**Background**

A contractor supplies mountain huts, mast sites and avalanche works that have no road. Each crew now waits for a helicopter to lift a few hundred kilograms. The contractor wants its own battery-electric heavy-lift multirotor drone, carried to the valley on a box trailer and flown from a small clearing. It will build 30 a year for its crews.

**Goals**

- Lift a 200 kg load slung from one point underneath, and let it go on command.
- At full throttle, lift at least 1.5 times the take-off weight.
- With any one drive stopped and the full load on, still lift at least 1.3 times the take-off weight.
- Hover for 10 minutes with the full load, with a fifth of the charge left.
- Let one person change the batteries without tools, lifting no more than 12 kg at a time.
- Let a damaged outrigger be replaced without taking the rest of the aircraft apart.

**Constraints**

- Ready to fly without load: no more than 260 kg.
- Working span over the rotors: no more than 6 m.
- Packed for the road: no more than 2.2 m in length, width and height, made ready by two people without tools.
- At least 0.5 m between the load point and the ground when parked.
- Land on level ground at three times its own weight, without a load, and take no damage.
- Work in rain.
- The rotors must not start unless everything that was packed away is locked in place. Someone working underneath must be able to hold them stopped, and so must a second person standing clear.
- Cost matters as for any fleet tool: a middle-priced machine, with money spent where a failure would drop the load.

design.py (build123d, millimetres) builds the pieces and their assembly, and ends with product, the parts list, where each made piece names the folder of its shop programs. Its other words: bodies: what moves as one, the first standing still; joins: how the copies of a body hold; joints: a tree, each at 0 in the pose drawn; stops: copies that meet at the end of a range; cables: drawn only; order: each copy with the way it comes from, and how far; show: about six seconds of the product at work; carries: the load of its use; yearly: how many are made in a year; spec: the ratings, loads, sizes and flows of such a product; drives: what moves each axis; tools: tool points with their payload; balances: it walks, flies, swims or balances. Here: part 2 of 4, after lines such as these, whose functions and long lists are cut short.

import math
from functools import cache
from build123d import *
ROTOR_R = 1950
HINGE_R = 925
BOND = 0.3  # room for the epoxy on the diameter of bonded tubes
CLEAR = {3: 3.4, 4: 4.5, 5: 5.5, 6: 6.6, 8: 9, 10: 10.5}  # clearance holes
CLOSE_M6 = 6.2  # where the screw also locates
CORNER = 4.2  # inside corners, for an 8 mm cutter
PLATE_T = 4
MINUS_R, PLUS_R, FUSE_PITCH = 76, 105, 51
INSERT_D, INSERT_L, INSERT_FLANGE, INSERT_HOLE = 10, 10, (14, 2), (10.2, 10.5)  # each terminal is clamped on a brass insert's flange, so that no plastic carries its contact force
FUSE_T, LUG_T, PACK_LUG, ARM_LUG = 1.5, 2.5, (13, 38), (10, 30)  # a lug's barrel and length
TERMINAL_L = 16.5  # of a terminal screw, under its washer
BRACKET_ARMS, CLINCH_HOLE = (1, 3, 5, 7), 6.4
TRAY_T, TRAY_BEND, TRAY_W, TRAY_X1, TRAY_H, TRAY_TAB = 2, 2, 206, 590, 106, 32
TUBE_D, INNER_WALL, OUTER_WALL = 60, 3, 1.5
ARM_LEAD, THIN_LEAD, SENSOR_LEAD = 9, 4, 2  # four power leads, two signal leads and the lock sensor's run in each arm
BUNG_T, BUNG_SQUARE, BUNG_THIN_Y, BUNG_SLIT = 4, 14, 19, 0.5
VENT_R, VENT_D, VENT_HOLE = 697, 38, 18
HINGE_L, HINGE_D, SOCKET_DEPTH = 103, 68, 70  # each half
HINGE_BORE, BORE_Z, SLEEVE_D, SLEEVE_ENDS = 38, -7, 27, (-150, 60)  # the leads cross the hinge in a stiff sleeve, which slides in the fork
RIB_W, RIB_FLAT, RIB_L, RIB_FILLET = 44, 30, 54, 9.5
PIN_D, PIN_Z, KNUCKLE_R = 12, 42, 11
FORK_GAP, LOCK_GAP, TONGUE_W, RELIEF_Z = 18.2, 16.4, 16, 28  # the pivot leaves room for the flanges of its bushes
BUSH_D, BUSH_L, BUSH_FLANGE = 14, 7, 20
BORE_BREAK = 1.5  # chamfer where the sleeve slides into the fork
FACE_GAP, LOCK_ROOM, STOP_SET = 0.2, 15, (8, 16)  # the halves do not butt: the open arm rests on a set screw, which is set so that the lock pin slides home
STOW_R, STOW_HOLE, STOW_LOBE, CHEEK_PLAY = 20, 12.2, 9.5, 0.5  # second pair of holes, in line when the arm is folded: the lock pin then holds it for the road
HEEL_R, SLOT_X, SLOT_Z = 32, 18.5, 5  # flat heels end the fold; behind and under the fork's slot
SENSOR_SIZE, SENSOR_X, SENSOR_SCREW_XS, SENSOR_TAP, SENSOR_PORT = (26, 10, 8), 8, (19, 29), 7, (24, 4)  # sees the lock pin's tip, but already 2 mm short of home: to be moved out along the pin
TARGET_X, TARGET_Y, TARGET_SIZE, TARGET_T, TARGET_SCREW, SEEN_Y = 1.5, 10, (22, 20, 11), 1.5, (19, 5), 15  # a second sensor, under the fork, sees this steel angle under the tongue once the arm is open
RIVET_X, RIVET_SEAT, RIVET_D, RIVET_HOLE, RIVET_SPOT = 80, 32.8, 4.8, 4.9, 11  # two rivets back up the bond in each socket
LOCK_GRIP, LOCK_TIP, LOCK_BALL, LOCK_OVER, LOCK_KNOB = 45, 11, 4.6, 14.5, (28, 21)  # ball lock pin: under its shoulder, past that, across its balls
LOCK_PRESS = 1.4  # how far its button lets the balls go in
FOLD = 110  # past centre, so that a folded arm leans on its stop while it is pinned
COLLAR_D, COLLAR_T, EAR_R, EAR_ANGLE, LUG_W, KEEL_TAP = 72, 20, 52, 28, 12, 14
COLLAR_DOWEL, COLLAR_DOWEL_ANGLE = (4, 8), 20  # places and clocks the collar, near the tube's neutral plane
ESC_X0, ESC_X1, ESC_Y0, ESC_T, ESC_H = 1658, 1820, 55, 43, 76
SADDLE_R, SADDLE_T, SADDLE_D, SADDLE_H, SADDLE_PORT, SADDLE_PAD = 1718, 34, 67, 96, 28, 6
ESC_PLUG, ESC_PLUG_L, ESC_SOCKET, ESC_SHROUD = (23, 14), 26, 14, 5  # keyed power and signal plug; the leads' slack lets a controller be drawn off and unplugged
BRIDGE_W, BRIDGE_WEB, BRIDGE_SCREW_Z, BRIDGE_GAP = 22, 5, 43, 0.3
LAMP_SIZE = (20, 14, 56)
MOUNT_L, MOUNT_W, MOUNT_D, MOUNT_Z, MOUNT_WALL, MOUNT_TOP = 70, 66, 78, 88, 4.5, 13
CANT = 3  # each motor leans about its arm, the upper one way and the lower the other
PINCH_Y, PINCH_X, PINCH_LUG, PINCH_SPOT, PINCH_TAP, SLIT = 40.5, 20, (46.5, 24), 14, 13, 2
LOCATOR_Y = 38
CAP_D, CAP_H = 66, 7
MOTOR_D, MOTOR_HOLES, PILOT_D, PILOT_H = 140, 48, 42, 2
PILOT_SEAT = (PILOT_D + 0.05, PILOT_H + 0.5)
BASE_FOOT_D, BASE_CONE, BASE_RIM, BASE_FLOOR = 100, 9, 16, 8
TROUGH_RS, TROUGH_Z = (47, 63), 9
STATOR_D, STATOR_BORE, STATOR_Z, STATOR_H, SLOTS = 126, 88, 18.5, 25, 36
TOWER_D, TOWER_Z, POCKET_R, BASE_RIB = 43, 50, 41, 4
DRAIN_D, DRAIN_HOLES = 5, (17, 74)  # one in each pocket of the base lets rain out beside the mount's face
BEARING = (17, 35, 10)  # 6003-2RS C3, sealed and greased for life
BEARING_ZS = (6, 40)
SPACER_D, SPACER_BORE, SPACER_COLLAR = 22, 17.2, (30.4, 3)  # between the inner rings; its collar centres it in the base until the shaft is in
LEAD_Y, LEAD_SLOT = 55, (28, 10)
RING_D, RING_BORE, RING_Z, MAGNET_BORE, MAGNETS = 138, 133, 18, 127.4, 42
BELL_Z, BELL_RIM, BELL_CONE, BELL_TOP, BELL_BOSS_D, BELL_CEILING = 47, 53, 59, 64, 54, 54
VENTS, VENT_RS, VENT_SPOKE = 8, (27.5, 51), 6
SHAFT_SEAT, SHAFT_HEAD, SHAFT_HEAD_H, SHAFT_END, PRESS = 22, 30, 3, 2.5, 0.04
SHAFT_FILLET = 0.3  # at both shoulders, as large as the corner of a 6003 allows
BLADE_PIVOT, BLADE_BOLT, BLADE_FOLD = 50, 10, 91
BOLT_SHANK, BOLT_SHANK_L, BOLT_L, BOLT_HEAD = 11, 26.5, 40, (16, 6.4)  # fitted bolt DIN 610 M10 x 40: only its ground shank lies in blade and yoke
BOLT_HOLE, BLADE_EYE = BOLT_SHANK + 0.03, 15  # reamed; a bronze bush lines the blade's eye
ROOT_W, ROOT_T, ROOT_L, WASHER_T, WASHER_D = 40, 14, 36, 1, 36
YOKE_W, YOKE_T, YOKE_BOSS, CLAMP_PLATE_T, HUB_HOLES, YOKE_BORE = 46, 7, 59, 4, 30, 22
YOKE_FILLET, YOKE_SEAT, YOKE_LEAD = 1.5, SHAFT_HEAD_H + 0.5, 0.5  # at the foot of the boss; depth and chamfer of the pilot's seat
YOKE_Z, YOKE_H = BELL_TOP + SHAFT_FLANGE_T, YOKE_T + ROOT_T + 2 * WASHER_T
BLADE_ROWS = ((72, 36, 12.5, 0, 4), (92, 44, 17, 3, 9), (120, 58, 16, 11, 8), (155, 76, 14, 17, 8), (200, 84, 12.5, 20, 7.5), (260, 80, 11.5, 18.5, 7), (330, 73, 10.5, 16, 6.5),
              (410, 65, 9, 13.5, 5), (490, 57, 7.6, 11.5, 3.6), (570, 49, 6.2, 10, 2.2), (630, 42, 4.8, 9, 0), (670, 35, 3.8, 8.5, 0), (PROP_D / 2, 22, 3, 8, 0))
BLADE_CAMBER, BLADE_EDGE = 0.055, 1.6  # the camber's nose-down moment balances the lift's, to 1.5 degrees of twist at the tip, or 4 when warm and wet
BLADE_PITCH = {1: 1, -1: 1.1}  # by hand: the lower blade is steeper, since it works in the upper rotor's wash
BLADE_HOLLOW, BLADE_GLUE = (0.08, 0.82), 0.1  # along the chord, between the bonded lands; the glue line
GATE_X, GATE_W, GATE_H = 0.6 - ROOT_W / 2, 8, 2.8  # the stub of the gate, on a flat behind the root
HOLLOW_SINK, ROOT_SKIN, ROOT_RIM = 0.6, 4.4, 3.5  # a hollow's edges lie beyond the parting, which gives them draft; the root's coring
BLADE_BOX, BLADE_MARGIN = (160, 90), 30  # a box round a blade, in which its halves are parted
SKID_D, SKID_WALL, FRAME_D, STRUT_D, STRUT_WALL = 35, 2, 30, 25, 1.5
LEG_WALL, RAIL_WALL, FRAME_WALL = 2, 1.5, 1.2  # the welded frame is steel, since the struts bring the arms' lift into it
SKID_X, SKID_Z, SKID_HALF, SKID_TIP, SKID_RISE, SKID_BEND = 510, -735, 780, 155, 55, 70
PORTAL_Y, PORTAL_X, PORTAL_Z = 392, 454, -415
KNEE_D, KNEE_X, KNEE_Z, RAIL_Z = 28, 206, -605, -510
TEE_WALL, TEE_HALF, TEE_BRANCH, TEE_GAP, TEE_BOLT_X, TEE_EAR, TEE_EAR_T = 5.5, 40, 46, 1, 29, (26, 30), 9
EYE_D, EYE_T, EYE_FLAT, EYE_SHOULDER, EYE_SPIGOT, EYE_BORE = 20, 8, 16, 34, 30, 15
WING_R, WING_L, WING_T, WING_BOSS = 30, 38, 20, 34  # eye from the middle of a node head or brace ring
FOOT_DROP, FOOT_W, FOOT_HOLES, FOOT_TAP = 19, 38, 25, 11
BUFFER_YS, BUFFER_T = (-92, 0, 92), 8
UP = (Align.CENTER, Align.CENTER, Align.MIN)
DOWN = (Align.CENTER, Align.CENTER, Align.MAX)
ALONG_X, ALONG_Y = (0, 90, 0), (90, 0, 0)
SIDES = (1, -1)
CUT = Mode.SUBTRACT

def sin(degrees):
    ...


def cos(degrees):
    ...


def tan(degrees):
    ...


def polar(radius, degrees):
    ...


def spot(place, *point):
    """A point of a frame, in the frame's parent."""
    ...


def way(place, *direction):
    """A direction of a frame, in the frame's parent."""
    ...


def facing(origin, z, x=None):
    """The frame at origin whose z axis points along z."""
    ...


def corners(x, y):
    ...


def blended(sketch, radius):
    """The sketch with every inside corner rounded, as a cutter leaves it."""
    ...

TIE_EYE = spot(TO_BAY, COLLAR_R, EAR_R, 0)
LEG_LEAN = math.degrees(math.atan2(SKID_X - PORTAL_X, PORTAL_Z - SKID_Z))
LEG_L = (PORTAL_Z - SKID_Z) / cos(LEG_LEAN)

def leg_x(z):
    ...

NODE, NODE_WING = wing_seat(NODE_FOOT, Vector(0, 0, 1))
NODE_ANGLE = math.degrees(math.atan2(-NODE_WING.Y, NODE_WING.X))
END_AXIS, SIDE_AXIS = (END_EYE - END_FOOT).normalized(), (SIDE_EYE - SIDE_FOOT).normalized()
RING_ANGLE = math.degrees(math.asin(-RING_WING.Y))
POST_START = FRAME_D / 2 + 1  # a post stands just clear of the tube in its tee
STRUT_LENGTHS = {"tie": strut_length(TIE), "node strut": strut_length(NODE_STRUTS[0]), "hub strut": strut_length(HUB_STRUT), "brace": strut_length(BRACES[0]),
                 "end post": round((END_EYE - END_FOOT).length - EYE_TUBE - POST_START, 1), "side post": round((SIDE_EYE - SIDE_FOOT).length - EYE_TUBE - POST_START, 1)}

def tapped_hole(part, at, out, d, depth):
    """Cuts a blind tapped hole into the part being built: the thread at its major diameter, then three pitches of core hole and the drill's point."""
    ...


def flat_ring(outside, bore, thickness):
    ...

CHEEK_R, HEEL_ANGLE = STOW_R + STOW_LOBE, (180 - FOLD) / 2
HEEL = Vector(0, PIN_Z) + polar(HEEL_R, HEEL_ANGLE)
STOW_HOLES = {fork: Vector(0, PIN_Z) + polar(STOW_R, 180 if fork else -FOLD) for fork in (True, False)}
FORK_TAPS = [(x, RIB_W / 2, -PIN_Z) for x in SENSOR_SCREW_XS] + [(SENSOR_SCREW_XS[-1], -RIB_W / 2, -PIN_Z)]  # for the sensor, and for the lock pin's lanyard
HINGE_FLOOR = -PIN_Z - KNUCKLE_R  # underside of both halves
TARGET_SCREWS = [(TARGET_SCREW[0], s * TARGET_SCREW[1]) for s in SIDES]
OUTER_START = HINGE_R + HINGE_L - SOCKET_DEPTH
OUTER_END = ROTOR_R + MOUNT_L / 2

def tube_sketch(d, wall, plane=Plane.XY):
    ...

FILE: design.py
def make_cable_bung():
    """Slit, so that it closes round an arm's finished leads; it grips them and is glued into the tube's inner end. The leads run along z."""
    radius = (TUBE_D - 2 * INNER_WALL - BOND) / 2
    leads = [(p, ARM_LEAD) for p in corners(BUNG_SQUARE, BUNG_SQUARE)] + [((s * BUNG_THIN_Y, 0), THIN_LEAD) for s in SIDES] + [((0, BUNG_THIN_Y), SENSOR_LEAD)]
    with BuildPart() as bung:
        with BuildSketch():
            Circle(radius)
            for (x, y), d in leads:
                with Locations(Location((x, y), math.degrees(math.atan2(y, x)))):
                    Circle(d / 2, mode=CUT)
                    Rectangle(radius, BUNG_SLIT, align=(Align.MIN, Align.CENTER), mode=CUT)
        extrude(amount=BUNG_T)
    return bung.part


def make_outer_tube():
    with BuildPart() as tube:
        extrude(tube_sketch(TUBE_D, OUTER_WALL, Plane.YZ.offset(OUTER_START)), amount=OUTER_END - OUTER_START)
        with Locations((HINGE_R + RIVET_X, 0, 0)):
            Cylinder(RIVET_HOLE / 2, 2 * TUBE_D, rotation=ALONG_Y, mode=CUT)
        with Locations((SADDLE_R, 0, 0)):
            Cylinder(SADDLE_PORT / 2, 2 * TUBE_D, rotation=ALONG_Y, mode=CUT)
        with Locations((ROTOR_R, TUBE_D / 2, 0)):
            Cylinder(CLOSE_M6 / 2, TUBE_D / 2, rotation=ALONG_Y, mode=CUT)
    return tube.part


def hinge_section():
    """Across the arm: the socket's circle with a rib above and below."""
    with BuildSketch() as section:
        Circle(HINGE_D / 2)
        with Locations((0, -PIN_Z - KNUCKLE_R)):
            Rectangle(RIB_W, PIN_Z + KNUCKLE_R + HEEL.Y + 0.5, align=(Align.CENTER, Align.MIN))
        fillet([v for v in section.vertices() if abs(v.X) < HINGE_D / 2 - 1 and abs(v.Y) < PIN_Z], RIB_FILLET)
    return section.sketch


def parting_span(fork):
    """From the lower knuckle up to the upper one; each round runs into the parting face by a small flat."""
    return KNUCKLE_R - PIN_Z - 0.3, PIN_Z - CHEEK_R + 0.3 if fork else STOW_HOLES[fork].Y - STOW_LOBE


def hinge_side(fork):
    """Seen from the side: the ribs' taper, the heel, and the two knuckles on the parting face. The fork's cheeks are quadrants, over which the sleeve bends as the arm folds."""
    top, (low, high) = PIN_Z + KNUCKLE_R, parting_span(fork)
    lean = math.degrees(math.acos((KNUCKLE_R - STOW_LOBE) / STOW_R))
    flank = (180 if fork else -FOLD) - lean  # normal of the straight from the pivot's knuckle to the stow hole's
    with BuildSketch() as side:
        Polygon((0, -top), (RIB_FLAT, -top), (RIB_L, -HINGE_D / 2 - 2), (RIB_L, HINGE_D / 2 + 2), HEEL, (KNUCKLE_R / tan(HEEL_ANGLE), top), (0, top), align=None)
        fillet([v for v in side.vertices() if abs(v.X - RIB_FLAT) < 0.01], 20)
        fillet([v for v in side.vertices() if v.X > 1 and abs(v.Y - top) < 0.01], 2 * CORNER)
        with Locations((0, PIN_Z), (0, -PIN_Z)):
            Circle(KNUCKLE_R)
        with Locations(STOW_HOLES[fork]):
            Circle(STOW_LOBE)
        Polygon((0, PIN_Z), Vector(0, PIN_Z) + polar(KNUCKLE_R, flank), STOW_HOLES[fork] + polar(STOW_LOBE, flank), STOW_HOLES[fork], align=None)
        with Locations((0, PIN_Z)):
            web = Rectangle(CHEEK_R if fork else -STOW_HOLES[fork].X, PIN_Z - high, align=Align.MAX, mode=Mode.PRIVATE)
            quadrant = web & Circle(CHEEK_R, mode=Mode.PRIVATE)
        add(quadrant)
        with Locations((FACE_GAP, low)):
            Rectangle(CHEEK_R, high - low, align=(Align.MAX, Align.MIN), mode=CUT)
    return side.sketch


def lock_reliefs(fork):
    """Across the arm: room for the other half's lower knuckle."""
    middles = [0] if fork else [s * (TONGUE_W + RIB_W) / 2 for s in SIDES]
    with BuildSketch() as reliefs:
        with Locations(*[(y, -RELIEF_Z - RIB_W / 2) for y in middles]):
            RectangleRounded(LOCK_GAP if fork else RIB_W, RIB_W, CORNER)
    return reliefs.sketch


def pivot_slot():
    """Across the arm: room between the fork's cheeks."""
    with BuildSketch() as slot:
        with Locations((0, SLOT_Z)):
            RectangleRounded(FORK_GAP, 2 * PIN_Z, 6.2, align=(Align.CENTER, Align.MIN))
    return slot.sketch


def hinge_half(fork):
    """The socket points along +x; a fork has two cheeks at each knuckle, a tongue one leaf."""
    with BuildPart() as half:
        extrude(Plane.YZ.offset(-CHEEK_R - 1) * hinge_section(), amount=RIB_L + CHEEK_R + 1)
        extrude(Plane.XZ * hinge_side(fork), amount=HINGE_D, both=True, mode=Mode.INTERSECT)
        with Locations((RIB_L, 0, 0)):
            Cylinder(HINGE_D / 2, HINGE_L - RIB_L, rotation=ALONG_X, align=UP)
        with Locations((HINGE_L, 0, 0)):
            Cylinder((TUBE_D + BOND) / 2, SOCKET_DEPTH, rotation=ALONG_X, align=DOWN, mode=CUT)
            Cone((TUBE_D + BOND) / 2, (TUBE_D + BOND) / 2 + 0.5, 0.5, rotation=ALONG_X, align=DOWN, mode=CUT)
        with Locations((0, 0, BORE_Z)):
            Cylinder(HINGE_BORE / 2, 2 * HINGE_L, rotation=ALONG_X, mode=CUT)
        extrude(Plane.YZ * lock_reliefs(fork), amount=LOCK_ROOM, both=True, mode=CUT)
        with BuildSketch(Plane.XZ):
            with Locations((0, PIN_Z)):
                Circle((PIN_D if fork else BUSH_D) / 2)
            with Locations((0, -PIN_Z)):
                Circle(PIN_D / 2)
            with Locations(STOW_HOLES[fork]):
                Circle(STOW_HOLE / 2)
        extrude(amount=HINGE_D, both=True, mode=CUT)
        with Locations(*[facing((RIVET_X, s * RIVET_SEAT, 0), (0, s, 0)) for s in SIDES]):
            Cylinder(RIVET_SPOT / 2, 2, align=UP, mode=CUT)  # spot face
            Cylinder(RIVET_HOLE / 2, 6, align=DOWN, mode=CUT)
    return half.part


def make_hinge_fork():
    with BuildPart() as fork:
        add(hinge_half(True))
        extrude(Plane.YZ.offset(SLOT_X) * pivot_slot(), amount=-SLOT_X - CHEEK_R - 1, mode=CUT)
        with Locations((FACE_GAP, 0, BORE_Z - BORE_BREAK / 2)):
            Cone(HINGE_BORE / 2 + BORE_BREAK, HINGE_BORE / 2 - BORE_BREAK, 2 * BORE_BREAK, rotation=ALONG_X, align=UP, mode=CUT)
        with Locations((LOCK_ROOM, 0, -PIN_Z)):
            Cylinder(STOP_SET[0] / 2, STOP_SET[1], rotation=ALONG_X, align=UP, mode=CUT)  # M8
            Cylinder(6.8 / 2, RIB_L, rotation=ALONG_X, align=UP, mode=CUT)  # its core hole lets the key in
        with Locations((SENSOR_PORT[0], 0, 0)):
            Cylinder(SENSOR_PORT[1] / 2, HINGE_D, rotation=ALONG_Y, align=DOWN, mode=CUT)
        for at in FORK_TAPS:
            tapped_hole(fork, at, (0, at[1], 0), 3, SENSOR_TAP)
        for x in SENSOR_SCREW_XS:  # for the second sensor
            tapped_hole(fork, (x - SENSOR_X, -SEEN_Y, HINGE_FLOOR), (0, 0, -1), 3, SENSOR_TAP)
    return fork.part


def make_hinge_tongue():
    with BuildPart() as tongue:
        add(hinge_half(False))
        with Locations(*[facing((0, s * TONGUE_W / 2, PIN_Z), (0, s, 0)) for s in SIDES]):
            Cylinder(CHEEK_R + CHEEK_PLAY, HINGE_D, align=UP, mode=CUT)  # room for the fork's cheeks
        for x, y in TARGET_SCREWS:
            tapped_hole(tongue, (x, TARGET_Y + y, HINGE_FLOOR), (0, 0, -1), 3, SENSOR_TAP)
    return tongue.part


def make_hinge_target():
    """A bent angle under the tongue, its upper face at z = 0; its leg faces the second sensor."""
    (length, width, drop), corner = TARGET_SIZE, Vector(TARGET_X, 0)
    with BuildPart() as target:
        with BuildSketch(Plane.XZ) as section:
            Polygon(corner, (TARGET_X + length, 0), (TARGET_X + length, -TARGET_T), (TARGET_X + TARGET_T, -TARGET_T), (TARGET_X + TARGET_T, -drop), (TARGET_X, -drop), align=None)
            fillet(section.vertices().sort_by_distance(corner)[1], TARGET_T)
            fillet(section.vertices().sort_by_distance(corner)[0], 2 * TARGET_T)
        extrude(amount=width / 2, both=True)
        with Locations(*TARGET_SCREWS):
            Hole(CLEAR[3] / 2)
    return target.part


def turned(*profile):
    """A body of revolution about z from (radius, z) corners."""
    with BuildPart() as body:
        with BuildSketch(Plane.XZ):
            Polygon(*profile, align=None)
        revolve(axis=Axis.Z)
    return body.part


PIN_R = (PIN_D - 0.04) / 2  # runs in reamed 12 H7 holes
PIN_CLIP_Z, PIN_L = RIB_W + 0.1, RIB_W + 4
PIVOT_PROFILE = ((0, 2.5), (8.5, 2.5), (9, 2), (9, 0), (PIN_R, 0), (PIN_R, -PIN_CLIP_Z), (5.75, -PIN_CLIP_Z), (5.75, -PIN_CLIP_Z - 1.1), (PIN_R, -PIN_CLIP_Z - 1.1),
                 (PIN_R, -PIN_L + 0.7), (PIN_R - 0.7, -PIN_L), (0, -PIN_L))


def make_pivot_pin():
    return turned(*PIVOT_PROFILE)


COLLAR_DOWEL_WAY = Vector(0, -cos(COLLAR_DOWEL_ANGLE), sin(COLLAR_DOWEL_ANGLE))


def make_collar():
    """Side ears carry the ties, and the keel's two flanks the struts; the tube runs along x."""
    keel = [Vector(r * sin(EAR_ANGLE) - EYE_T / 2 * cos(EAR_ANGLE), -r * cos(EAR_ANGLE) - EYE_T / 2 * sin(EAR_ANGLE)) for r in (TUBE_D / 2, EAR_R + 9)]
    with BuildPart() as collar:
        with BuildSketch(Plane.YZ) as profile:
            Circle(COLLAR_D / 2)
            with Locations((0, -(EYE_T + LUG_W) / 2)):
                RectangleRounded(2 * (EAR_R + 8), LUG_W, 2)
            Polygon(keel[0], (-keel[0].X, keel[0].Y), (-keel[1].X, keel[1].Y), (-8, -EAR_R - 13), (8, -EAR_R - 13), keel[1], align=None)
            fillet([v for v in profile.vertices() if abs(math.hypot(v.X, v.Y) - COLLAR_D / 2) < 0.01 and v.Y < -1], CORNER)
            Circle((TUBE_D + BOND) / 2, mode=CUT)
        extrude(amount=COLLAR_T / 2, both=True)
        chamfer([edge for edge in collar.edges().filter_by(GeomType.CIRCLE) if edge.is_closed], 0.5)
        with Locations(facing((0, 0, 0), COLLAR_DOWEL_WAY)):
            Cylinder(COLLAR_DOWEL[0] / 2, COLLAR_D, align=UP, mode=CUT)
        with Locations(*[(0, s * EAR_R, 0) for s in SIDES]):
            Hole(6 / 2, EYE_T + LUG_W)  # M6
        for at, out in keel_holes():
            tapped_hole(collar, at, out, 6, KEEL_TAP)
    return collar.part


def keel_holes():
    faces = [Vector(0, s * cos(EAR_ANGLE), sin(EAR_ANGLE)) for s in SIDES]
    return [(Vector(0, s * EAR_R * sin(EAR_ANGLE), -EAR_R * cos(EAR_ANGLE)) - out * (EYE_T / 2), out) for s, out in zip(SIDES, faces)]


def make_vent_ring():
    """Lets the arm breathe; its axis is z, and the tube runs along x."""
    with BuildPart() as ring:
        Cylinder(VENT_D / 2, TUBE_D / 2 + 4, align=UP)
        fillet(ring.edges().sort_by(Axis.Z)[-1], 3)
        Cylinder(TUBE_D / 2 + BOND / 2, VENT_D, rotation=ALONG_X, mode=CUT)
        with Locations((0, 0, TUBE_D / 2 - 4)):
            Cylinder(VENT_HOLE / 2 - 0.2, 6, align=UP)
        Hole(VENT_HOLE / 2 - 2)
    return ring.part


def make_saddle():
    """Carries a speed controller on each side; the leads come out of the tube through its spar."""
    with BuildPart() as saddle:
        with BuildSketch(Plane.YZ) as profile:
            Circle(SADDLE_D / 2)
            Rectangle(2 * ESC_Y0, SADDLE_PORT + 6)
            with GridLocations(2 * ESC_Y0 - SADDLE_PAD, 0, 2, 1):
                Rectangle(SADDLE_PAD, SADDLE_H)
            fillet([v for v in profile.vertices() if abs(abs(v.Y) - SADDLE_PORT / 2 - 3) < 0.01], 6.2)
            Circle((TUBE_D + BOND) / 2, mode=CUT)
        extrude(amount=SADDLE_T / 2, both=True)
        Cylinder(SADDLE_PORT / 2, 2 * ESC_Y0, rotation=ALONG_Y, mode=CUT)
        with Locations(*[(0, 0, s * BRIDGE_SCREW_Z) for s in SIDES]):
            Cylinder(4 / 2, 2 * ESC_Y0, rotation=ALONG_Y, mode=CUT)  # M4
    return saddle.part


def make_bridge():
    """Clamps a controller to the saddle; y = 0 is the saddle's pad."""
    with BuildPart() as bridge:
        with BuildSketch(Plane.YZ) as profile:
            with Locations((BRIDGE_GAP, 0)):
                Rectangle(ESC_T + BRIDGE_WEB - BRIDGE_GAP, SADDLE_H, align=(Align.MIN, Align.CENTER))
            fillet(profile.vertices().group_by(Axis.X)[-1], 1.5)
            RectangleRounded(2 * ESC_T, ESC_H + 0.4, CORNER, mode=CUT)
        extrude(amount=BRIDGE_W / 2, both=True)
        with Locations(*[(0, ESC_T / 2, s * BRIDGE_SCREW_Z) for s in SIDES]):
            Cylinder(CLEAR[4] / 2, 2 * ESC_T, rotation=ALONG_Y, mode=CUT)
    return bridge.part


MOTOR_SEATS = [Pos(0, 0, MOUNT_Z) * Rot(CANT, 0, 0), Pos(0, 0, -MOUNT_Z) * Rot(180 - CANT, 0, 0)]  # upper, lower


def mount_profile():
    half, rise = MOUNT_W / 2, MOUNT_W / 2 * tan(CANT)
    with BuildSketch() as window:
        inner = half - MOUNT_WALL
        Polygon((-inner, 0), (inner, 0), (inner, MOUNT_Z - MOUNT_TOP + rise), (-inner, MOUNT_Z - MOUNT_TOP - rise), align=None)
        Circle(TUBE_D / 2 + 6, mode=CUT)
        fillet(window.vertices(), 6.5)
    with BuildSketch() as outline:
        Polygon((-half, -MOUNT_Z + rise), (half, -MOUNT_Z - rise), (half, MOUNT_Z + rise), (-half, MOUNT_Z - rise), align=None)
        Circle(MOUNT_D / 2)
        Polygon((-half, MOUNT_D / 2), (-PINCH_LUG[0], PINCH_LUG[1] / 2), (-PINCH_LUG[0], -PINCH_LUG[1] / 2), (-half, -MOUNT_D / 2), align=None)
        with Locations((LOCATOR_Y, 0)):
            Rectangle(MOUNT_D, MOUNT_D, align=(Align.MIN, Align.CENTER), mode=CUT)
    with BuildSketch() as profile:
        add(blended(outline.sketch, 12))
        add(window.sketch, mode=CUT)
        add(window.sketch.mirror(Plane.XZ), mode=CUT)
        Circle(TUBE_D / 2, mode=CUT)
    return profile.sketch


def make_motor_mount():
    """A split clamp on the tube's end with a canted seat above and below; the tube runs along x."""
    with BuildPart() as mount:
        extrude(Plane.YZ * mount_profile(), amount=MOUNT_L / 2, both=True)
        Box(MOUNT_L, PINCH_LUG[0], SLIT, align=(Align.CENTER, Align.MAX, Align.CENTER), mode=CUT)
        with Locations(*[(s * PINCH_X, -PINCH_Y, 0) for s in SIDES]):
            Cylinder(CLEAR[5] / 2, PINCH_LUG[1] / 2, align=UP, mode=CUT)
            with Locations((0, 0, PINCH_LUG[1] / 2)):
                Cylinder(PINCH_SPOT / 2, MOUNT_D, align=UP, mode=CUT)  # spot face
        for s in SIDES:
            tapped_hole(mount, (s * PINCH_X, -PINCH_Y, -SLIT / 2), (0, 0, 1), 5, PINCH_TAP)
        Cylinder(6 / 2, MOUNT_D, rotation=ALONG_Y, align=DOWN, mode=CUT)  # M6 locating screw
        with Locations(*MOTOR_SEATS):
            Cylinder(PILOT_SEAT[0] / 2, PILOT_SEAT[1], align=DOWN, mode=CUT)
            with Locations(*corners(MOTOR_HOLES, MOTOR_HOLES)):
                Cylinder(6 / 2, MOUNT_TOP + 7, align=DOWN, mode=CUT)  # M6
    return mount.part


def make_end_cap():
    spigot = TUBE_D / 2 - OUTER_WALL - 0.15
    return turned((0, CAP_H), (CAP_D / 2 - 14, CAP_H), (CAP_D / 2 - 5, CAP_H - 2), (CAP_D / 2 - 4, CAP_H - 1), (CAP_D / 2 - 1, CAP_H - 1), (CAP_D / 2, CAP_H - 2), (CAP_D / 2, 0), (spigot, 0), (spigot, -11),
                  (spigot - 1, -12), (spigot - 2.5, -12), (spigot - 2.5, 2), (CAP_D / 2 - 14, CAP_H - 2.5), (0, CAP_H - 2.5))


# ================================================================ motors and propellers
STATOR_SEAT = STATOR_BORE - 0.06
STATOR_TOP = STATOR_Z + STATOR_H
BEARING_SHOULDER, BEARING_SEAT = BEARING[1] - 4, BEARING[1] - 0.01  # M7
BASE_BORE = ((BEARING[1] / 2 + 0.5, TOWER_Z), (BEARING_SEAT / 2, TOWER_Z - 0.5), (BEARING_SEAT / 2, BEARING_ZS[1]), (BEARING_SHOULDER / 2, BEARING_ZS[1]),
             (BEARING_SHOULDER / 2, BEARING_ZS[0] + BEARING[2]), (BEARING_SEAT / 2, BEARING_ZS[0] + BEARING[2]), (BEARING_SEAT / 2, 0.5 - PILOT_H), (BEARING[1] / 2 + 0.5, -PILOT_H))
BASE_UNDER = ((PILOT_D / 2 - 0.5, -PILOT_H), (PILOT_D / 2, 0.5 - PILOT_H), (PILOT_D / 2, 0), (BASE_FOOT_D / 2, 0), (MOTOR_D / 2, BASE_CONE))
BASE_OVER = ((MOTOR_D / 2, BASE_RIM), (TROUGH_RS[0], BASE_RIM), (TROUGH_RS[0], STATOR_Z), (STATOR_SEAT / 2, STATOR_Z), (STATOR_SEAT / 2, STATOR_TOP - 0.5), (STATOR_SEAT / 2 - 0.5, STATOR_TOP),
             (TOWER_D / 2, STATOR_TOP), (TOWER_D / 2, TOWER_Z))


def base_pockets():
    with BuildSketch() as pockets:
        Circle(POCKET_R)
        Circle(TOWER_D / 2, mode=CUT)
        Rectangle(MOTOR_D, BASE_RIB, mode=CUT)
        Rectangle(BASE_RIB, MOTOR_D, mode=CUT)
        fillet(pockets.vertices(), 6.5)
    return pockets.sketch


def make_motor_base():
    with BuildPart() as base:
        add(turned(*BASE_BORE, *BASE_UNDER, *BASE_OVER))
        extrude(Plane.XY.offset(BASE_FLOOR) * base_pockets(), amount=TOWER_Z, mode=CUT)
        with BuildSketch(Plane.XY.offset(TROUGH_Z)):  # room for the end windings and their leads
            Circle(TROUGH_RS[1])
            Circle(TROUGH_RS[0], mode=CUT)
        extrude(amount=BASE_RIM, mode=CUT)
        with BuildSketch(), Locations((0, -LEAD_Y)):
            SlotOverall(*LEAD_SLOT)
        extrude(amount=BASE_RIM, mode=CUT)
        with Locations(*corners(MOTOR_HOLES, MOTOR_HOLES)):
            Hole(CLEAR[6] / 2)
        with Locations(*corners(*DRAIN_HOLES)):
            Hole(DRAIN_D / 2)
    return base.part


SPIGOT_R, SPIGOT_Z = (RING_BORE - 0.06) / 2, BELL_Z - 3
BELL_INSIDE = ((SPIGOT_R - 2.5, SPIGOT_Z), (SPIGOT_R - 2.5, BELL_Z + 3.5), (BELL_BOSS_D / 2 + 8, BELL_CEILING), (SHAFT_SEAT / 2, BELL_CEILING), (SHAFT_SEAT / 2, BELL_TOP - 0.5), (SHAFT_SEAT / 2 + 0.5, BELL_TOP))
BELL_OVER = ((BELL_BOSS_D / 2, BELL_TOP), (BELL_BOSS_D / 2 + 3, BELL_CONE), (MOTOR_D / 2 - 1, BELL_RIM), (MOTOR_D / 2, BELL_RIM - 1))
BELL_UNDER = ((MOTOR_D / 2, BELL_Z), (SPIGOT_R, BELL_Z), (SPIGOT_R, SPIGOT_Z + 0.5), (SPIGOT_R - 0.5, SPIGOT_Z))


def bell_vents():
    """Windows between the spokes, and the way in for the base's screws."""
    with BuildSketch() as vents:
        Circle(VENT_RS[1])
        Circle(VENT_RS[0], mode=CUT)
        with PolarLocations(VENT_RS[1], VENTS, 180 / VENTS):
            Rectangle(VENT_RS[1], VENT_SPOKE, mode=CUT)
        fillet(vents.vertices(), 6.5)
    return vents.sketch


def make_bell_cap():
    with BuildPart() as cap:
        add(turned(*BELL_INSIDE, *BELL_OVER, *BELL_UNDER))
        extrude(bell_vents(), amount=BELL_TOP, mode=CUT)
        with Locations(*[(*p, BELL_TOP) for p in corners(HUB_HOLES, HUB_HOLES)]):
            Hole(6 / 2)  # M6
    return cap.part


SHAFT_CLIP_Z = BEARING_ZS[0] - 1.1
SHAFT_R, SEAT_R, HEAD_R = (BEARING[0] + 0.006) / 2, (SHAFT_SEAT + PRESS) / 2, (SHAFT_HEAD - 0.05) / 2  # the journals are k5
SPACER_ZS = (BEARING_ZS[0] + BEARING[2], BEARING_ZS[1])
SHAFT_WAIST = ((SHAFT_R, SPACER_ZS[1] - 1), (SHAFT_R - 0.2, SPACER_ZS[1] - 3), (SHAFT_R - 0.2, SPACER_ZS[0] + 3), (SHAFT_R, SPACER_ZS[0] + 1))  # eased between the journals
SHAFT_TOP, SHAFT_SHOULDERS = YOKE_Z + SHAFT_HEAD_H, ((SEAT_R, BELL_TOP), (SHAFT_R, TOWER_Z))
SHAFT_PROFILE = ((0, SHAFT_TOP), (HEAD_R - 0.5, SHAFT_TOP), (HEAD_R, SHAFT_TOP - 0.5), (HEAD_R, YOKE_Z), (BELL_BOSS_D / 2, YOKE_Z), (BELL_BOSS_D / 2, BELL_TOP), SHAFT_SHOULDERS[0], (SEAT_R, TOWER_Z + 1),
                 (SEAT_R - 0.4, TOWER_Z), SHAFT_SHOULDERS[1], *SHAFT_WAIST, (SHAFT_R, BEARING_ZS[0]), (8.1, BEARING_ZS[0]), (8.1, SHAFT_CLIP_Z), (SHAFT_R, SHAFT_CLIP_Z), (SHAFT_R, SHAFT_END + 0.6),
                 (SHAFT_R - 0.6, SHAFT_END), (0, SHAFT_END))
SPACER_NECK = SPACER_ZS[0] + SPACER_COLLAR[1]
SPACER_OUTSIDE = ((SPACER_D / 2, SPACER_ZS[1]), (SPACER_D / 2, SPACER_NECK + SPACER_COLLAR[1]), (SPACER_COLLAR[0] / 2, SPACER_NECK + SPACER_COLLAR[1]), (SPACER_COLLAR[0] / 2, SPACER_NECK),
                  (SPACER_D / 2, SPACER_NECK), (SPACER_D / 2, SPACER_ZS[0]))
SPACER_INSIDE = ((SPACER_BORE / 2 + 0.4, SPACER_ZS[1]), (SPACER_BORE / 2, SPACER_ZS[1] - 0.4), (SPACER_BORE / 2, SPACER_ZS[0]))


def make_bearing_spacer():
    """The shaft is pressed in against a sleeve under the lower inner ring, and this passes the force on from the upper one; matched to the base's shoulder, it sets the pair's play."""
    return turned(*SPACER_OUTSIDE, *SPACER_INSIDE[::-1])


def make_motor_shaft():
    """Its head is the propeller's pilot, and its flange takes the propeller's bending moment."""
    with BuildPart() as shaft:
        with BuildSketch(Plane.XZ) as section:
            Polygon(*SHAFT_PROFILE, align=None)
            fillet([section.vertices().sort_by_distance(corner)[0] for corner in SHAFT_SHOULDERS], SHAFT_FILLET)
        revolve(axis=Axis.Z)
        with Locations(*[(*p, YOKE_Z) for p in corners(HUB_HOLES, HUB_HOLES)]):
            Hole(CLEAR[6] / 2)
    return shaft.part


BLADE_BOLTS = [(s * BLADE_PIVOT, 0) for s in SIDES]


def yoke_plan():
    with BuildSketch() as plan:
        SlotCenterToCenter(2 * BLADE_PIVOT, YOKE_W)
        Circle(YOKE_BORE / 2, mode=CUT)
        with Locations(*corners(HUB_HOLES, HUB_HOLES)):
            Circle(CLEAR[6] / 2, mode=CUT)
        with Locations(*BLADE_BOLTS):
            Circle(BOLT_HOLE / 2, mode=CUT)
    return plan.sketch


def make_yoke():
    """The boss spaces the clamp plate and stops the folding blades."""
    with BuildPart() as yoke:
        extrude(yoke_plan(), amount=YOKE_H)
        with Locations(*[(s * (YOKE_BOSS / 2 + BLADE_PIVOT), 0, YOKE_T) for s in SIDES]):
            Box(2 * BLADE_PIVOT, 2 * YOKE_W, YOKE_H, align=UP, mode=CUT)
        fillet(yoke.edges().filter_by(Axis.Y).group_by(Axis.Z)[0], YOKE_FILLET)
        Cylinder(SHAFT_HEAD / 2, YOKE_SEAT, align=UP, mode=CUT)
        Cone(SHAFT_HEAD / 2 + YOKE_LEAD, SHAFT_HEAD / 2, YOKE_LEAD, align=UP, mode=CUT)
    return yoke.part


def make_clamp_plate():
    with BuildPart() as plate:
        extrude(yoke_plan(), amount=CLAMP_PLATE_T)
    return plate.part


def make_blade_washer():
    return flat_ring(WASHER_D, BOLT_SHANK + 0.4, WASHER_T)


BLADE_BUSH_R, BLADE_BUSH_BORE, BLADE_BUSH_END = (BLADE_EYE - 0.08) / 2, BOLT_SHANK + 0.06, ROOT_T / 2 - 0.1
BLADE_BUSH_OUTSIDE = ((BLADE_BUSH_R - 0.4, BLADE_BUSH_END), (BLADE_BUSH_R, BLADE_BUSH_END - 0.4), (BLADE_BUSH_R, -BLADE_BUSH_END))
BLADE_BUSH_INSIDE = ((BLADE_BUSH_BORE / 2 + 0.4, BLADE_BUSH_END), (BLADE_BUSH_BORE / 2, BLADE_BUSH_END - 0.4), (BLADE_BUSH_BORE / 2, -BLADE_BUSH_END))


def make_blade_bush():
    """Bonded through both halves of a blade; it bears the blade's 4.8 kN on the bolt's shank at 32 MPa."""
    return turned(*BLADE_BUSH_OUTSIDE, *BLADE_BUSH_INSIDE[::-1])


def blade_camber(row, along, hand):
    """A point of a section's camber line: along runs from the leading edge (0) to the trailing edge (1)."""
    radius, chord, angle = row[0], row[1], row[3] * BLADE_PITCH[hand]
    y, z = chord * (0.5 - along), BLADE_CAMBER * chord * min(angle / 10, 1) * (4 * along * (1 - along) - 0.8)
    return Vector(radius - BLADE_PIVOT, hand * (y * cos(angle) - z * sin(angle)), y * sin(angle) + z * cos(angle))


def blade_section(row, hand, thickness, edge, start=0, end=1):
    """A NACA four-digit thickness laid on this stretch of the camber line, along the mould's pull."""
    def point(mark):
        a = mark**2
        half = 5 * thickness * (0.2969 * a**0.5 - 0.126 * a - 0.3516 * a**2 + 0.2843 * a**3 - 0.1036 * a**4) + edge * a / 2
        return blade_camber(row, start + a * (end - start), hand) + Vector(0, 0, math.copysign(half, mark) / cos(row[3]))

    stations = (1, 0.8, 0.6, 0.4, 0.24, 0.12, 0.04, 0.01)
    marks = [a**0.5 for a in stations] + [0] + [-a**0.5 for a in stations[::-1]]
    points = [point(mark) for mark in marks]
    return Face(Wire([Edge.make_spline(points, parameters=marks[::-1]), Edge.make_line(points[-1], points[0])]))


def blade_hollow(hand, side):
    """What is cored out of a half from the glue line: the length of the blade, and the root round the eye's boss."""
    sections = [Pos(0, 0, -side * HOLLOW_SINK) * blade_section(row, hand, row[4] + 2 * HOLLOW_SINK, 2 * BLADE_GLUE, *BLADE_HOLLOW) for row in BLADE_ROWS if row[4]]
    with BuildPart() as hollow:
        with BuildSketch():
            Circle(ROOT_W / 2 - ROOT_RIM)
            Rectangle(ROOT_L - ROOT_RIM, ROOT_W - 2 * ROOT_RIM, align=(Align.MIN, Align.CENTER))
            Circle(BLADE_EYE / 2 + ROOT_RIM, mode=CUT)
            Circle(BLADE_EYE / 2 - 0.5)
        extrude(amount=ROOT_T / 2 - ROOT_SKIN, both=True, taper=3)
        loft(sections, ruled=True)
    return hollow.part


def beside_camber(hand, side, lift):
    """What lies over (side 1) or under (side -1) the camber surface, when that is lifted so far."""
    sections, y, z = [], hand * BLADE_BOX[0] / 2, side * BLADE_BOX[1] / 2
    for row in BLADE_ROWS:
        line = [blade_camber(row, along, hand) + Vector(0, 0, lift) for along in (-0.15, 0.175, 0.5, 0.825, 1.15)]
        x, lead, trail = line[0].X, line[0], line[-1]
        rim = [trail, Vector(x, -y, trail.Z), Vector(x, -y, z), Vector(x, y, z), Vector(x, y, lead.Z), lead]
        sections.append(Face(Wire([Edge.make_spline(line, parameters=range(5)), *[Edge.make_line(a, b) for a, b in zip(rim, rim[1:])]])))
    with BuildPart() as room:
        loft(sections)
        extrude(sections[0], ROOT_W + BLADE_MARGIN, (-1, 0, 0))
        extrude(sections[-1], BLADE_MARGIN, (1, 0, 0))
    return room.part


def solid_blade(hand):
    """Origin on the fold bolt, span along x, thrust along z; hand 1 turns anticlockwise seen from above."""
    with BuildPart() as part:
        with BuildSketch():
            Circle(ROOT_W / 2)
            Rectangle(ROOT_L, ROOT_W, align=(Align.MIN, Align.CENTER))
            split(bisect_by=Plane.YZ.offset(GATE_X + 0.3))
        extrude(amount=ROOT_T / 2, both=True, taper=2)
        with Locations((GATE_X + 1, 0, 0)):
            Box(2, GATE_W, 2 * GATE_H)
        loft([blade_section(row, hand, row[2], BLADE_EDGE) for row in BLADE_ROWS])
    return part.part


def blade_half(hand, side):
    """The back (side 1) or the face (side -1). The root is moulded without a hole and its eye is drilled, so that no weld line lies there."""
    with BuildPart() as part:
        add(solid_blade(hand))
        add(beside_camber(hand, side, side * BLADE_GLUE / 2), mode=Mode.INTERSECT)
        add(blade_hollow(hand, side), mode=CUT)
        Hole(BLADE_EYE / 2)
    return part.part


def make_upper_blade():
    return blade_half(1, 1)


def make_upper_blade_face():
    return blade_half(1, -1)


def make_lower_blade():
    return blade_half(-1, 1)


def make_lower_blade_face():
    return blade_half(-1, -1)

# ================================================================ landing gear
def strut_tube(kind):
    with BuildPart() as tube:
        extrude(tube_sketch(STRUT_D, STRUT_WALL), amount=STRUT_LENGTHS[kind])
    return tube.part


def make_tie():
    return strut_tube("tie")


def make_node_strut():
    return strut_tube("node strut")


def make_hub_strut():
    return strut_tube("hub strut")


def make_brace():
    return strut_tube("brace")


def make_end_post():
    return strut_tube("end post")


def make_side_post():
    return strut_tube("side post")


EYE_PLUG_R = (STRUT_D - 2 * STRUT_WALL - BOND) / 2
EYE_END = EYE_SHOULDER + EYE_SPIGOT
EYE_PROFILE = ((0, 0), (EYE_D / 2, 0), (EYE_D / 2, EYE_FLAT), (STRUT_D / 2, EYE_SHOULDER - 10), (STRUT_D / 2, EYE_SHOULDER), (EYE_PLUG_R, EYE_SHOULDER), (EYE_PLUG_R, EYE_END - 1),
               (EYE_PLUG_R - 0.6, EYE_END), (EYE_BORE / 2, EYE_END), (EYE_BORE / 2, EYE_SHOULDER), (0, EYE_SHOULDER - EYE_BORE / 2 * tan(31)))


def make_strut_eye():
    """Origin in the eye, its screw along x, the tube along z."""
    with BuildPart() as eye:
        add(turned(*EYE_PROFILE))
        Sphere(EYE_D / 2, arc_size2=0, align=DOWN)
        with Locations(*[(s * (EYE_T + EYE_D) / 2, 0, EYE_FLAT) for s in SIDES]):
            Box(EYE_D, 2 * EYE_D, 2 * EYE_D, align=DOWN, mode=CUT)
        Cylinder(CLOSE_M6 / 2, EYE_D, rotation=ALONG_X, mode=CUT)
    return eye.part


def make_strut_foot():
    """Origin in the middle of the eye that lies against its -y face."""
    with BuildPart() as foot:
        with BuildSketch(Plane.XZ.offset(-EYE_T / 2)) as profile:
            Polygon((-FOOT_W / 2, FOOT_DROP), (-FOOT_W / 2, 2), (-5, -9), (5, -9), (FOOT_W / 2, 2), (FOOT_W / 2, FOOT_DROP), align=None)
            fillet([v for v in profile.vertices() if v.Y < FOOT_DROP - 1], 6)
            Circle(6 / 2, mode=CUT)  # M6
        extrude(amount=-LUG_W)
        for s in SIDES:
            tapped_hole(foot, (s * FOOT_HOLES / 2, (EYE_T + LUG_W) / 2, FOOT_DROP), (0, 0, 1), 5, FOOT_TAP)
    return foot.part


def wing_holes(wings):
    """Where each wing's tapped hole starts, and the way out of it."""
    return [(spot(Rot(0, 0, angle), WING_R, side * EYE_T / 2, 0), way(Rot(0, 0, angle), 0, -side, 0)) for angle, side in wings]


def winged(wings):
    """A boss with wings (degrees, side): each lies on that side of its eye, which stands WING_R from the middle."""
    with BuildSketch() as plan:
        Circle(WING_BOSS / 2)
        for angle, side in wings:
            with Locations(Rot(0, 0, angle) * Pos(WING_L / 2, side * (EYE_T + LUG_W) / 2)):
                RectangleRounded(WING_L, LUG_W, 2)
    with BuildPart() as part:
        extrude(blended(plan.sketch, CORNER), amount=WING_T / 2, both=True)
        with Locations(*[facing(at, out) for at, out in wing_holes(wings)]):
            Cylinder(6 / 2, LUG_W + 3, align=DOWN, mode=CUT)  # M6
    return part.part


NODE_WINGS = ((NODE_ANGLE, 1), (-NODE_ANGLE, -1), (180, -1))
RING_WINGS = ((RING_ANGLE, 1), (-RING_ANGLE, -1))
STUB_L = round(NODE.Z - PORTAL_Z - POST_START, 1)


def make_node_head():
    """Gathers three struts; its stub stands in a tee on the cross tube."""
    with BuildPart() as head:
        add(winged(NODE_WINGS))
        Cylinder(STRUT_D / 2, STUB_L, align=DOWN)
    return head.part


def make_brace_ring():
    with BuildPart() as ring:
        add(winged(RING_WINGS))
        Hole((STRUT_D + BOND) / 2)
    return ring.part


def tee_casting(through, branch):
    """Half a tee, its split facing -z: the through tube along x, the branch along y."""
    outside = through / 2 + TEE_WALL
    with BuildPart() as shell:
        Cylinder(outside, 2 * TEE_HALF, rotation=ALONG_X)
        Cylinder(branch / 2 + TEE_WALL - 1, TEE_BRANCH, rotation=ALONG_Y, align=DOWN)
        with BuildSketch():
            with Locations((0, TEE_EAR[1] / 2)):
                RectangleRounded(2 * TEE_EAR[0] + 14, TEE_EAR[1] + 14, 7)
        extrude(amount=TEE_EAR_T)
        with GridLocations(2 * TEE_BOLT_X, 0, 2, 1):
            Cylinder(7, outside + 2, align=UP)
        split(bisect_by=Plane.XY.offset(TEE_GAP / 2))
        Cylinder(through / 2, 2 * TEE_HALF, rotation=ALONG_X, mode=CUT)
        Cylinder(branch / 2, TEE_BRANCH, rotation=ALONG_Y, align=DOWN, mode=CUT)
    return shell.part


TEE_SCREWS = ((TEE_BOLT_X, 0), TEE_EAR)


def tee_shell(through, branch):
    """Screws enter at +x and are tapped in at -x, so that two alike make a pair."""
    with BuildPart() as shell:
        add(tee_casting(through, branch))
        with Locations(*TEE_SCREWS):
            Hole(CLEAR[6] / 2)
        with Locations(*[(-x, y) for x, y in TEE_SCREWS]):
            Hole(6 / 2)  # M6
    return shell.part


def make_skid_tee():
    return tee_shell(SKID_D, FRAME_D)


def make_rail_tee():
    return tee_shell(FRAME_D, STRUT_D)


MITRE = (90 - LEG_LEAN) / 2
END_LEAN, SIDE_LEAN = (math.degrees(math.asin(-axis.X)) for axis in (END_AXIS, SIDE_AXIS))


def make_cross_tube():
    """Along x, mitred down to both legs."""
    with BuildPart() as tube:
        extrude(tube_sketch(FRAME_D, FRAME_WALL, Plane.YZ), amount=PORTAL_X + FRAME_D, both=True)
        for s in SIDES:
            split(bisect_by=Plane((s * PORTAL_X, 0, 0), z_dir=(-s * cos(MITRE), 0, sin(MITRE))))
        with Locations(*[(x + s * TEE_BOLT_X, 0, 0) for x in (-PORTAL_Y, PORTAL_Y) for s in SIDES]):
            Cylinder(CLEAR[6] / 2, 2 * FRAME_D, rotation=ALONG_Y, mode=CUT)
        with Locations(*[(s * TEE_BOLT_X, 0, 0) for s in SIDES]):
            Cylinder(CLEAR[6] / 2, 2 * FRAME_D, rotation=(90 - END_LEAN, 0, 0), mode=CUT)
    return tube.part


LEG_CUT = round(LEG_L - SKID_D / 2 - 1, 1)


def make_leg():
    """Down along -z from the portal's corner; the cross tube leaves toward -x."""
    with BuildPart() as leg:
        extrude(tube_sketch(FRAME_D, LEG_WALL, Plane.XY.offset(-LEG_CUT)), amount=LEG_CUT + FRAME_D)
        split(bisect_by=Plane((0, 0, 0), z_dir=(sin(MITRE), 0, -cos(MITRE))))
    return leg.part


KNEE_RUN, KNEE_FALL = leg_x(KNEE_Z) - KNEE_X, PORTAL_Z - KNEE_Z
KNEE_L, KNEE_SLOPE = math.hypot(KNEE_RUN, KNEE_FALL), math.degrees(math.atan2(KNEE_FALL, KNEE_RUN))
KNEE_NOTCHES = ((0, 90 - KNEE_SLOPE), (KNEE_L, -LEG_LEAN - KNEE_SLOPE))  # along the brace; the other tube's lean from z toward x


def make_knee_brace():
    """Along x, notched to the cross tube and to the leg."""
    with BuildPart() as brace:
        extrude(tube_sketch(KNEE_D, FRAME_WALL, Plane.YZ), amount=KNEE_L)
        for x, lean in KNEE_NOTCHES:
            with Locations((x, 0, 0)):
                Cylinder(FRAME_D / 2, 8 * FRAME_D, rotation=(0, lean, 0), mode=CUT)
        brace.part = max(brace.solids(), key=lambda s: s.volume)
    return brace.part


RAIL_END = PORTAL_Y - 4  # the notch's horns are sawn off short


def make_side_rail():
    """Along x, notched to both legs, which run along z."""
    with BuildPart() as rail:
        extrude(tube_sketch(FRAME_D, RAIL_WALL, Plane.YZ), amount=RAIL_END, both=True)
        with GridLocations(2 * PORTAL_Y, 0, 2, 1):
            Cylinder(FRAME_D / 2, 2 * FRAME_D, mode=CUT)
        with GridLocations(2 * TEE_BOLT_X, 0, 2, 1):
            Cylinder(CLEAR[6] / 2, 2 * FRAME_D, rotation=(90 - SIDE_LEAN + LEG_LEAN, 0, 0), mode=CUT)
    return rail.part


SKID_END = Vector(SKID_HALF + SKID_TIP * cos(SKID_RISE), 0, SKID_TIP * sin(SKID_RISE))


def make_skid():
    """Along x, both ends turned up."""
    with BuildPart() as skid:
        with BuildLine() as path:
            FilletPolyline((-SKID_END.X, 0, SKID_END.Z), (-SKID_HALF, 0, 0), (SKID_HALF, 0, 0), SKID_END, radius=SKID_BEND)
        sweep(tube_sketch(SKID_D, SKID_WALL, Plane(SKID_END, z_dir=(cos(SKID_RISE), 0, sin(SKID_RISE)))), path.line)
        with Locations(*[(a * PORTAL_Y + b * TEE_BOLT_X, 0, 0) for a in SIDES for b in SIDES]):
            Cylinder(CLEAR[6] / 2, 2 * SKID_D, rotation=(90 - LEG_LEAN, 0, 0), mode=CUT)
    return skid.part


def make_tray_buffer():
    """A spacer ring on the nose tie that bears on the tray."""
    with BuildPart() as ring:
        Cylinder(TIE_EYE.X - TRAY_X1, BUFFER_T)
        Hole((STRUT_D + 0.3) / 2)
        with PolarLocations((TIE_EYE.X - TRAY_X1 + STRUT_D / 2) / 2, 8):
            Hole(3.5)
    return ring.part


# ================================================================ bought parts
HEADS = {3: (5.5, 2.5), 4: (7, 3), 5: (8.5, 4), 6: (10, 5), 8: (13, 6)}  # ISO 4762: head, key
BUTTONS = {3: (5.7, 1.65, 2), 4: (7.6, 2.2, 2.5), 5: (9.5, 2.75, 3), 6: (10.5, 3.3, 4), 10: (17.5, 5.5, 6)}  # ISO 7380: head, height, key
LOCK_NUTS = {6: (10, 5.2, 7), 10: (16, 8.4, 11.4)}  # ISO 7040: across flats, hexagon, overall


def socket_screw(d, length, head, key):
    with BuildPart() as screw:
        add(turned((0, -length), (d / 2 - 0.6, -length), (d / 2, 0.6 - length), (d / 2, 0), *head, (0, head[-1][1])))
        with BuildSketch(Plane.XY.offset(head[-1][1])):
            RegularPolygon(key / 2, 6, major_radius=False)
        extrude(amount=-0.55 * head[-1][1], mode=CUT)
    return screw.part


@cache
def cap_screw(d, length):
    head, key = HEADS[d]
    return socket_screw(d, length, ((head / 2, 0), (head / 2, 0.9 * d), (0.45 * head, d)), key)


@cache
def button_screw(d, length):
    head, high, key = BUTTONS[d]
    return socket_screw(d, length, ((head / 2, 0), (head / 2, 0.15 * high), (0.45 * head, 0.4 * high), (0.6 * key, high)), key)


def make_blade_bolt():
    r, shank = BLADE_BOLT / 2, BOLT_SHANK / 2
    with BuildPart() as bolt:
        with BuildSketch():
            RegularPolygon(BOLT_HEAD[0] / 2, 6, major_radius=False, rotation=30)
        extrude(amount=BOLT_HEAD[1])
        add(turned((0, 0), (shank, 0), (shank, 0.5 - BOLT_SHANK_L), (r, -BOLT_SHANK_L), (r, 1 - BOLT_L), (r - 1, -BOLT_L), (0, -BOLT_L)))
    return bolt.part


def make_tapping_screw():
    return turned((0, -9.5), (1.45, -8), (1.45, 0), (2.8, 0), (2.8, 1.4), (1.8, 2.2), (0, 2.2))


def lock_nut(d):
    flats, high, overall = LOCK_NUTS[d]
    with BuildPart() as nut:
        with BuildSketch():
            RegularPolygon(flats / 2, 6, major_radius=False)
        extrude(amount=high)
        with Locations((0, 0, high)):
            Cone(0.47 * flats, 0.4 * flats, overall - high, align=UP)
        Hole(d / 2)
    return nut.part


def make_clinch_nut():
    return turned((2.5, 2), (4.35, 2), (4.35, 0), (CLINCH_HOLE / 2, 0), (CLINCH_HOLE / 2, -0.9), (2.5, -0.9))


def dowel(d, length):
    return turned((0, 0), (0.4 * d, 0), (d / 2, 0.1 * d), (d / 2, length - 0.1 * d), (0.4 * d, length), (0, length))


def circlip(groove, width, lug):
    """DIN 471, 1 thick, sprung into its groove."""
    with BuildPart() as ring:
        with BuildSketch():
            with Locations((0, 0.2 * width)):
                Circle(groove / 2 + 0.8 * width)
            with Locations((0, -0.3 * groove)):
                Rectangle(0.55 * groove, groove, align=(Align.CENTER, Align.MAX))
            Circle(groove / 2 + lug, mode=Mode.INTERSECT)
            Circle(groove / 2, mode=CUT)
            Rectangle(0.2 * groove, 2 * groove, align=(Align.CENTER, Align.MAX), mode=CUT)
        extrude(amount=1)
    return ring.part


LOCK_BALLS = [Rot(0, 0, 180 * j) * Pos((LOCK_OVER - LOCK_BALL) / 2, 0, -LOCK_GRIP - LOCK_BALL / 2) for j in range(2)]


def make_lock_pin():
    """z = 0 is under its shoulder."""
    knob, high, end = LOCK_KNOB[0] / 2, LOCK_KNOB[1], -LOCK_GRIP - LOCK_TIP  # the button is drawn as one with the knob
    with BuildPart() as pin:
        add(turned((0, high + 5), (5, high + 5), (5, high), (knob - 1.5, high), (knob, high - 1.5), (knob, 11.5), (knob - 1.5, 10), (8.5, 10), (8.5, 0), (PIN_R, 0), (PIN_R, end + 1.8), (PIN_R - 1.8, end), (0, end)))
        with Locations(*LOCK_BALLS):
            Cylinder(LOCK_BALL / 2 + 0.03, 2 * (LOCK_BALL / 2 + LOCK_PRESS), rotation=ALONG_X, mode=CUT)
    return pin.part


def make_lock_ball():
    with BuildPart() as ball:
        Sphere(LOCK_BALL / 2)
    return ball.part


def make_stop_screw():
    d, length = STOP_SET
    with BuildPart() as screw:
        add(turned((0, 0), (d / 2, 0), (d / 2, 0.6 - length), (d / 2 - 0.6, -length), (0, -length)))
        with BuildSketch():
            RegularPolygon(d / 4, 6, major_radius=False)
        extrude(amount=-0.75 * d, mode=CUT)
    return screw.part


def make_lock_sensor():
    """Origin on the lock pin's axis, which it faces; a second one faces the hinge's target."""
    with BuildPart() as sensor:
        with Locations((SENSOR_X, 0, 0)):
            Box(*SENSOR_SIZE, align=(Align.MIN, Align.CENTER, Align.MIN))
        fillet(sensor.edges().filter_by(Axis.Z), 1)
        with Locations(*[(x, 0, 0) for x in SENSOR_SCREW_XS]):
            Hole(3.2 / 2)
    return sensor.part


def blind_rivet(wall):
    """As set through a socket and a tube of this wall."""
    back, r = TUBE_D / 2 - wall - RIVET_SEAT - 0.1, RIVET_D / 2
    return turned((0, 0.6), (1.5, 0.6), (1.5, 2), (3.3, 1.6), (5, 0.7), (5, 0), (r, 0), (r, back), (r + 1.1, back - 0.6), (r + 1.1, back - 2.5), (r, back - RIVET_D), (0, back - RIVET_D))


def make_pivot_bush():
    return turned((PIN_D / 2, 1), (BUSH_FLANGE / 2, 1), (BUSH_FLANGE / 2, 0), (BUSH_D / 2, 0), (BUSH_D / 2, 1 - BUSH_L), (PIN_D / 2, 1 - BUSH_L))


def make_bearing_inner():
    with BuildPart() as ring:
        add(flat_ring(22.8, BEARING[0], BEARING[2]))
        chamfer(ring.edges().filter_by(GeomType.CIRCLE).group_by(SortBy.RADIUS)[0], SHAFT_FILLET)
    return ring.part


def make_bearing_outer():
    return turned((BEARING[1] / 2, 0), (BEARING[1] / 2, BEARING[2]), (14.6, BEARING[2]), (14.6, BEARING[2] - 0.3), (11.5, BEARING[2] - 0.3), (11.5, 0.3), (14.6, 0.3), (14.6, 0))


def make_stator():
    with BuildPart() as stator:
        with BuildSketch(Plane.XY.offset(STATOR_Z)):
            Circle(STATOR_D / 2)
            Circle(STATOR_BORE / 2, mode=CUT)
            with PolarLocations(STATOR_D / 2, SLOTS, 180 / SLOTS):
                Rectangle(6, 2, mode=CUT)  # slot mouths
        extrude(amount=STATOR_H)
        with Locations((0, 0, STATOR_Z + STATOR_H / 2)), PolarLocations(LEAD_Y, SLOTS):
            Box(10, 8, STATOR_H + 8)  # a coil on each tooth
    return stator.part


def make_magnet_ring():
    with BuildPart() as ring:
        with Locations((0, 0, RING_Z)):
            add(flat_ring(RING_D, RING_BORE, BELL_Z - RING_Z))
        with Locations((0, 0, STATOR_Z + STATOR_H / 2)), PolarLocations(MAGNET_BORE / 2, MAGNETS):
            Box(3.5, 8, STATOR_H, align=(Align.MIN, Align.CENTER, Align.CENTER))
    return ring.part


LAMP_AT = (ESC_X0 - SADDLE_R + LAMP_SIZE[0] / 2, ESC_T - LAMP_SIZE[1] / 2, 0)
LINER_T, LINER_L = 1, ESC_Y0 - TUBE_D / 2 + 5


def make_port_liner():
    """Keeps the leads off the edges of spar and tube; z = 0 is the saddle's pad."""
    return turned((SADDLE_PORT / 2 - LINER_T, 0), (SADDLE_PORT / 2 - 0.05, 0), (SADDLE_PORT / 2 - 0.05, -LINER_L), (SADDLE_PORT / 2 - LINER_T, -LINER_L))


def plug_outline(play=0):
    with BuildSketch(Plane.XZ.offset(-ESC_SOCKET)) as outline:
        SlotOverall(ESC_PLUG[0] + play, ESC_PLUG[1] + play, rotation=90)
        Rectangle(ESC_PLUG[1] / 2 + 2 + play, 3 + play, align=(Align.MAX, Align.CENTER))  # key
    return outline.sketch


def make_controller_plug():
    with BuildPart() as plug:
        extrude(plug_outline(), amount=ESC_PLUG_L)
        chamfer(plug.edges().group_by(Axis.Y)[-1], 0.6)
    return plug.part


def make_speed_controller():
    """Origin on the saddle's pad, where its socket's shroud enters the spar."""
    with BuildPart() as case:
        with BuildSketch(Plane.YZ.offset(ESC_X0 - SADDLE_R)), Locations((ESC_T / 2, 0)):
            RectangleRounded(ESC_T, ESC_H, 4.5)
        extrude(amount=ESC_X1 - ESC_X0)
        with Locations((BRIDGE_W / 2 + 5, ESC_T, 0)), Locations(*[(0, 0, 8 * k - 28) for k in range(8)]):
            Box(ESC_X1 - SADDLE_R, 10, 4, align=(Align.MIN, Align.CENTER, Align.CENTER), mode=CUT)  # between the fins
        with Locations(LAMP_AT):
            Box(*LAMP_SIZE, mode=CUT)
        Cylinder(SADDLE_PORT / 2 - LINER_T - 0.2, ESC_SHROUD, rotation=ALONG_Y, align=UP)
        extrude(plug_outline(0.2), amount=ESC_SOCKET + ESC_SHROUD, mode=CUT)
    return case.part


def make_lamp():
    with BuildPart() as lamp:
        Box(*LAMP_SIZE)
        fillet(lamp.edges().filter_by(Axis.Z).group_by(Axis.X)[0].sort_by(Axis.Y)[-1], 8)
    return lamp.part


def grommet(hole):
    return turned((hole / 2 - 3, 2), (hole / 2 + 3, 2), (hole / 2 + 4, 0), (hole / 2, 0), (hole / 2, -PLATE_T), (hole / 2 + 2.5, -PLATE_T), (hole / 2, -PLATE_T - 2), (hole / 2 - 3, -PLATE_T - 2))


def make_fuse():
    with BuildPart() as fuse:
        with Locations((FUSE_PITCH / 2, 0, 0)):
            Box(FUSE_PITCH + 17, 16, FUSE_T, align=UP)
            with Locations((0, 0, FUSE_T)):
                Box(22, 19, 10)
        with Locations((0, 0, 0), (FUSE_PITCH, 0, 0)):
            Hole(CLEAR[6] / 2)
    return fuse.part


def make_converter_fuse():
    """Its tongue bolts to the plus ring, and its lead leaves along x."""
    with BuildPart() as fuse:
        with BuildSketch():
            Circle(7)
            Rectangle(14, 10, align=(Align.MIN, Align.CENTER))
        extrude(amount=FUSE_T)
        with Locations((PACK_LUG[1], 0, 0)):
            Box(PACK_LUG[1] - 12, 10, PACK_LUG[0], align=(Align.MAX, Align.CENTER, Align.MIN))
        Hole(CLEAR[6] / 2)
    return fuse.part


def make_terminal_screw():
    """Its conical washer is drawn pressed flat."""
    return socket_screw(6, TERMINAL_L, ((7, 0), (7, 1.5), (5, 1.5), (5, 7), (4.5, 7.5)), HEADS[6][1])


def make_terminal_insert():
    flange, high = INSERT_FLANGE[0] / 2, INSERT_FLANGE[1]
    return turned((3, high), (flange, high), (flange, 0), (INSERT_D / 2, 0), (INSERT_D / 2, 0.5 - INSERT_L), (INSERT_D / 2 - 0.5, -INSERT_L), (3, -INSERT_L))


def lug_mouth(barrel, length):
    return length, 0, barrel / 2 + 0.5


def cable_lug(barrel, length):
    with BuildPart() as lug:
        with BuildSketch():
            Circle(barrel / 2 + 1.5)
            Rectangle(barrel + 5, barrel - 1, align=(Align.MIN, Align.CENTER))
        extrude(amount=LUG_T)
        with Locations(lug_mouth(barrel, length)):
            Cylinder(barrel / 2, length - barrel - 3, rotation=ALONG_X, align=DOWN)
        Hole(6.4 / 2)
    return lug.part
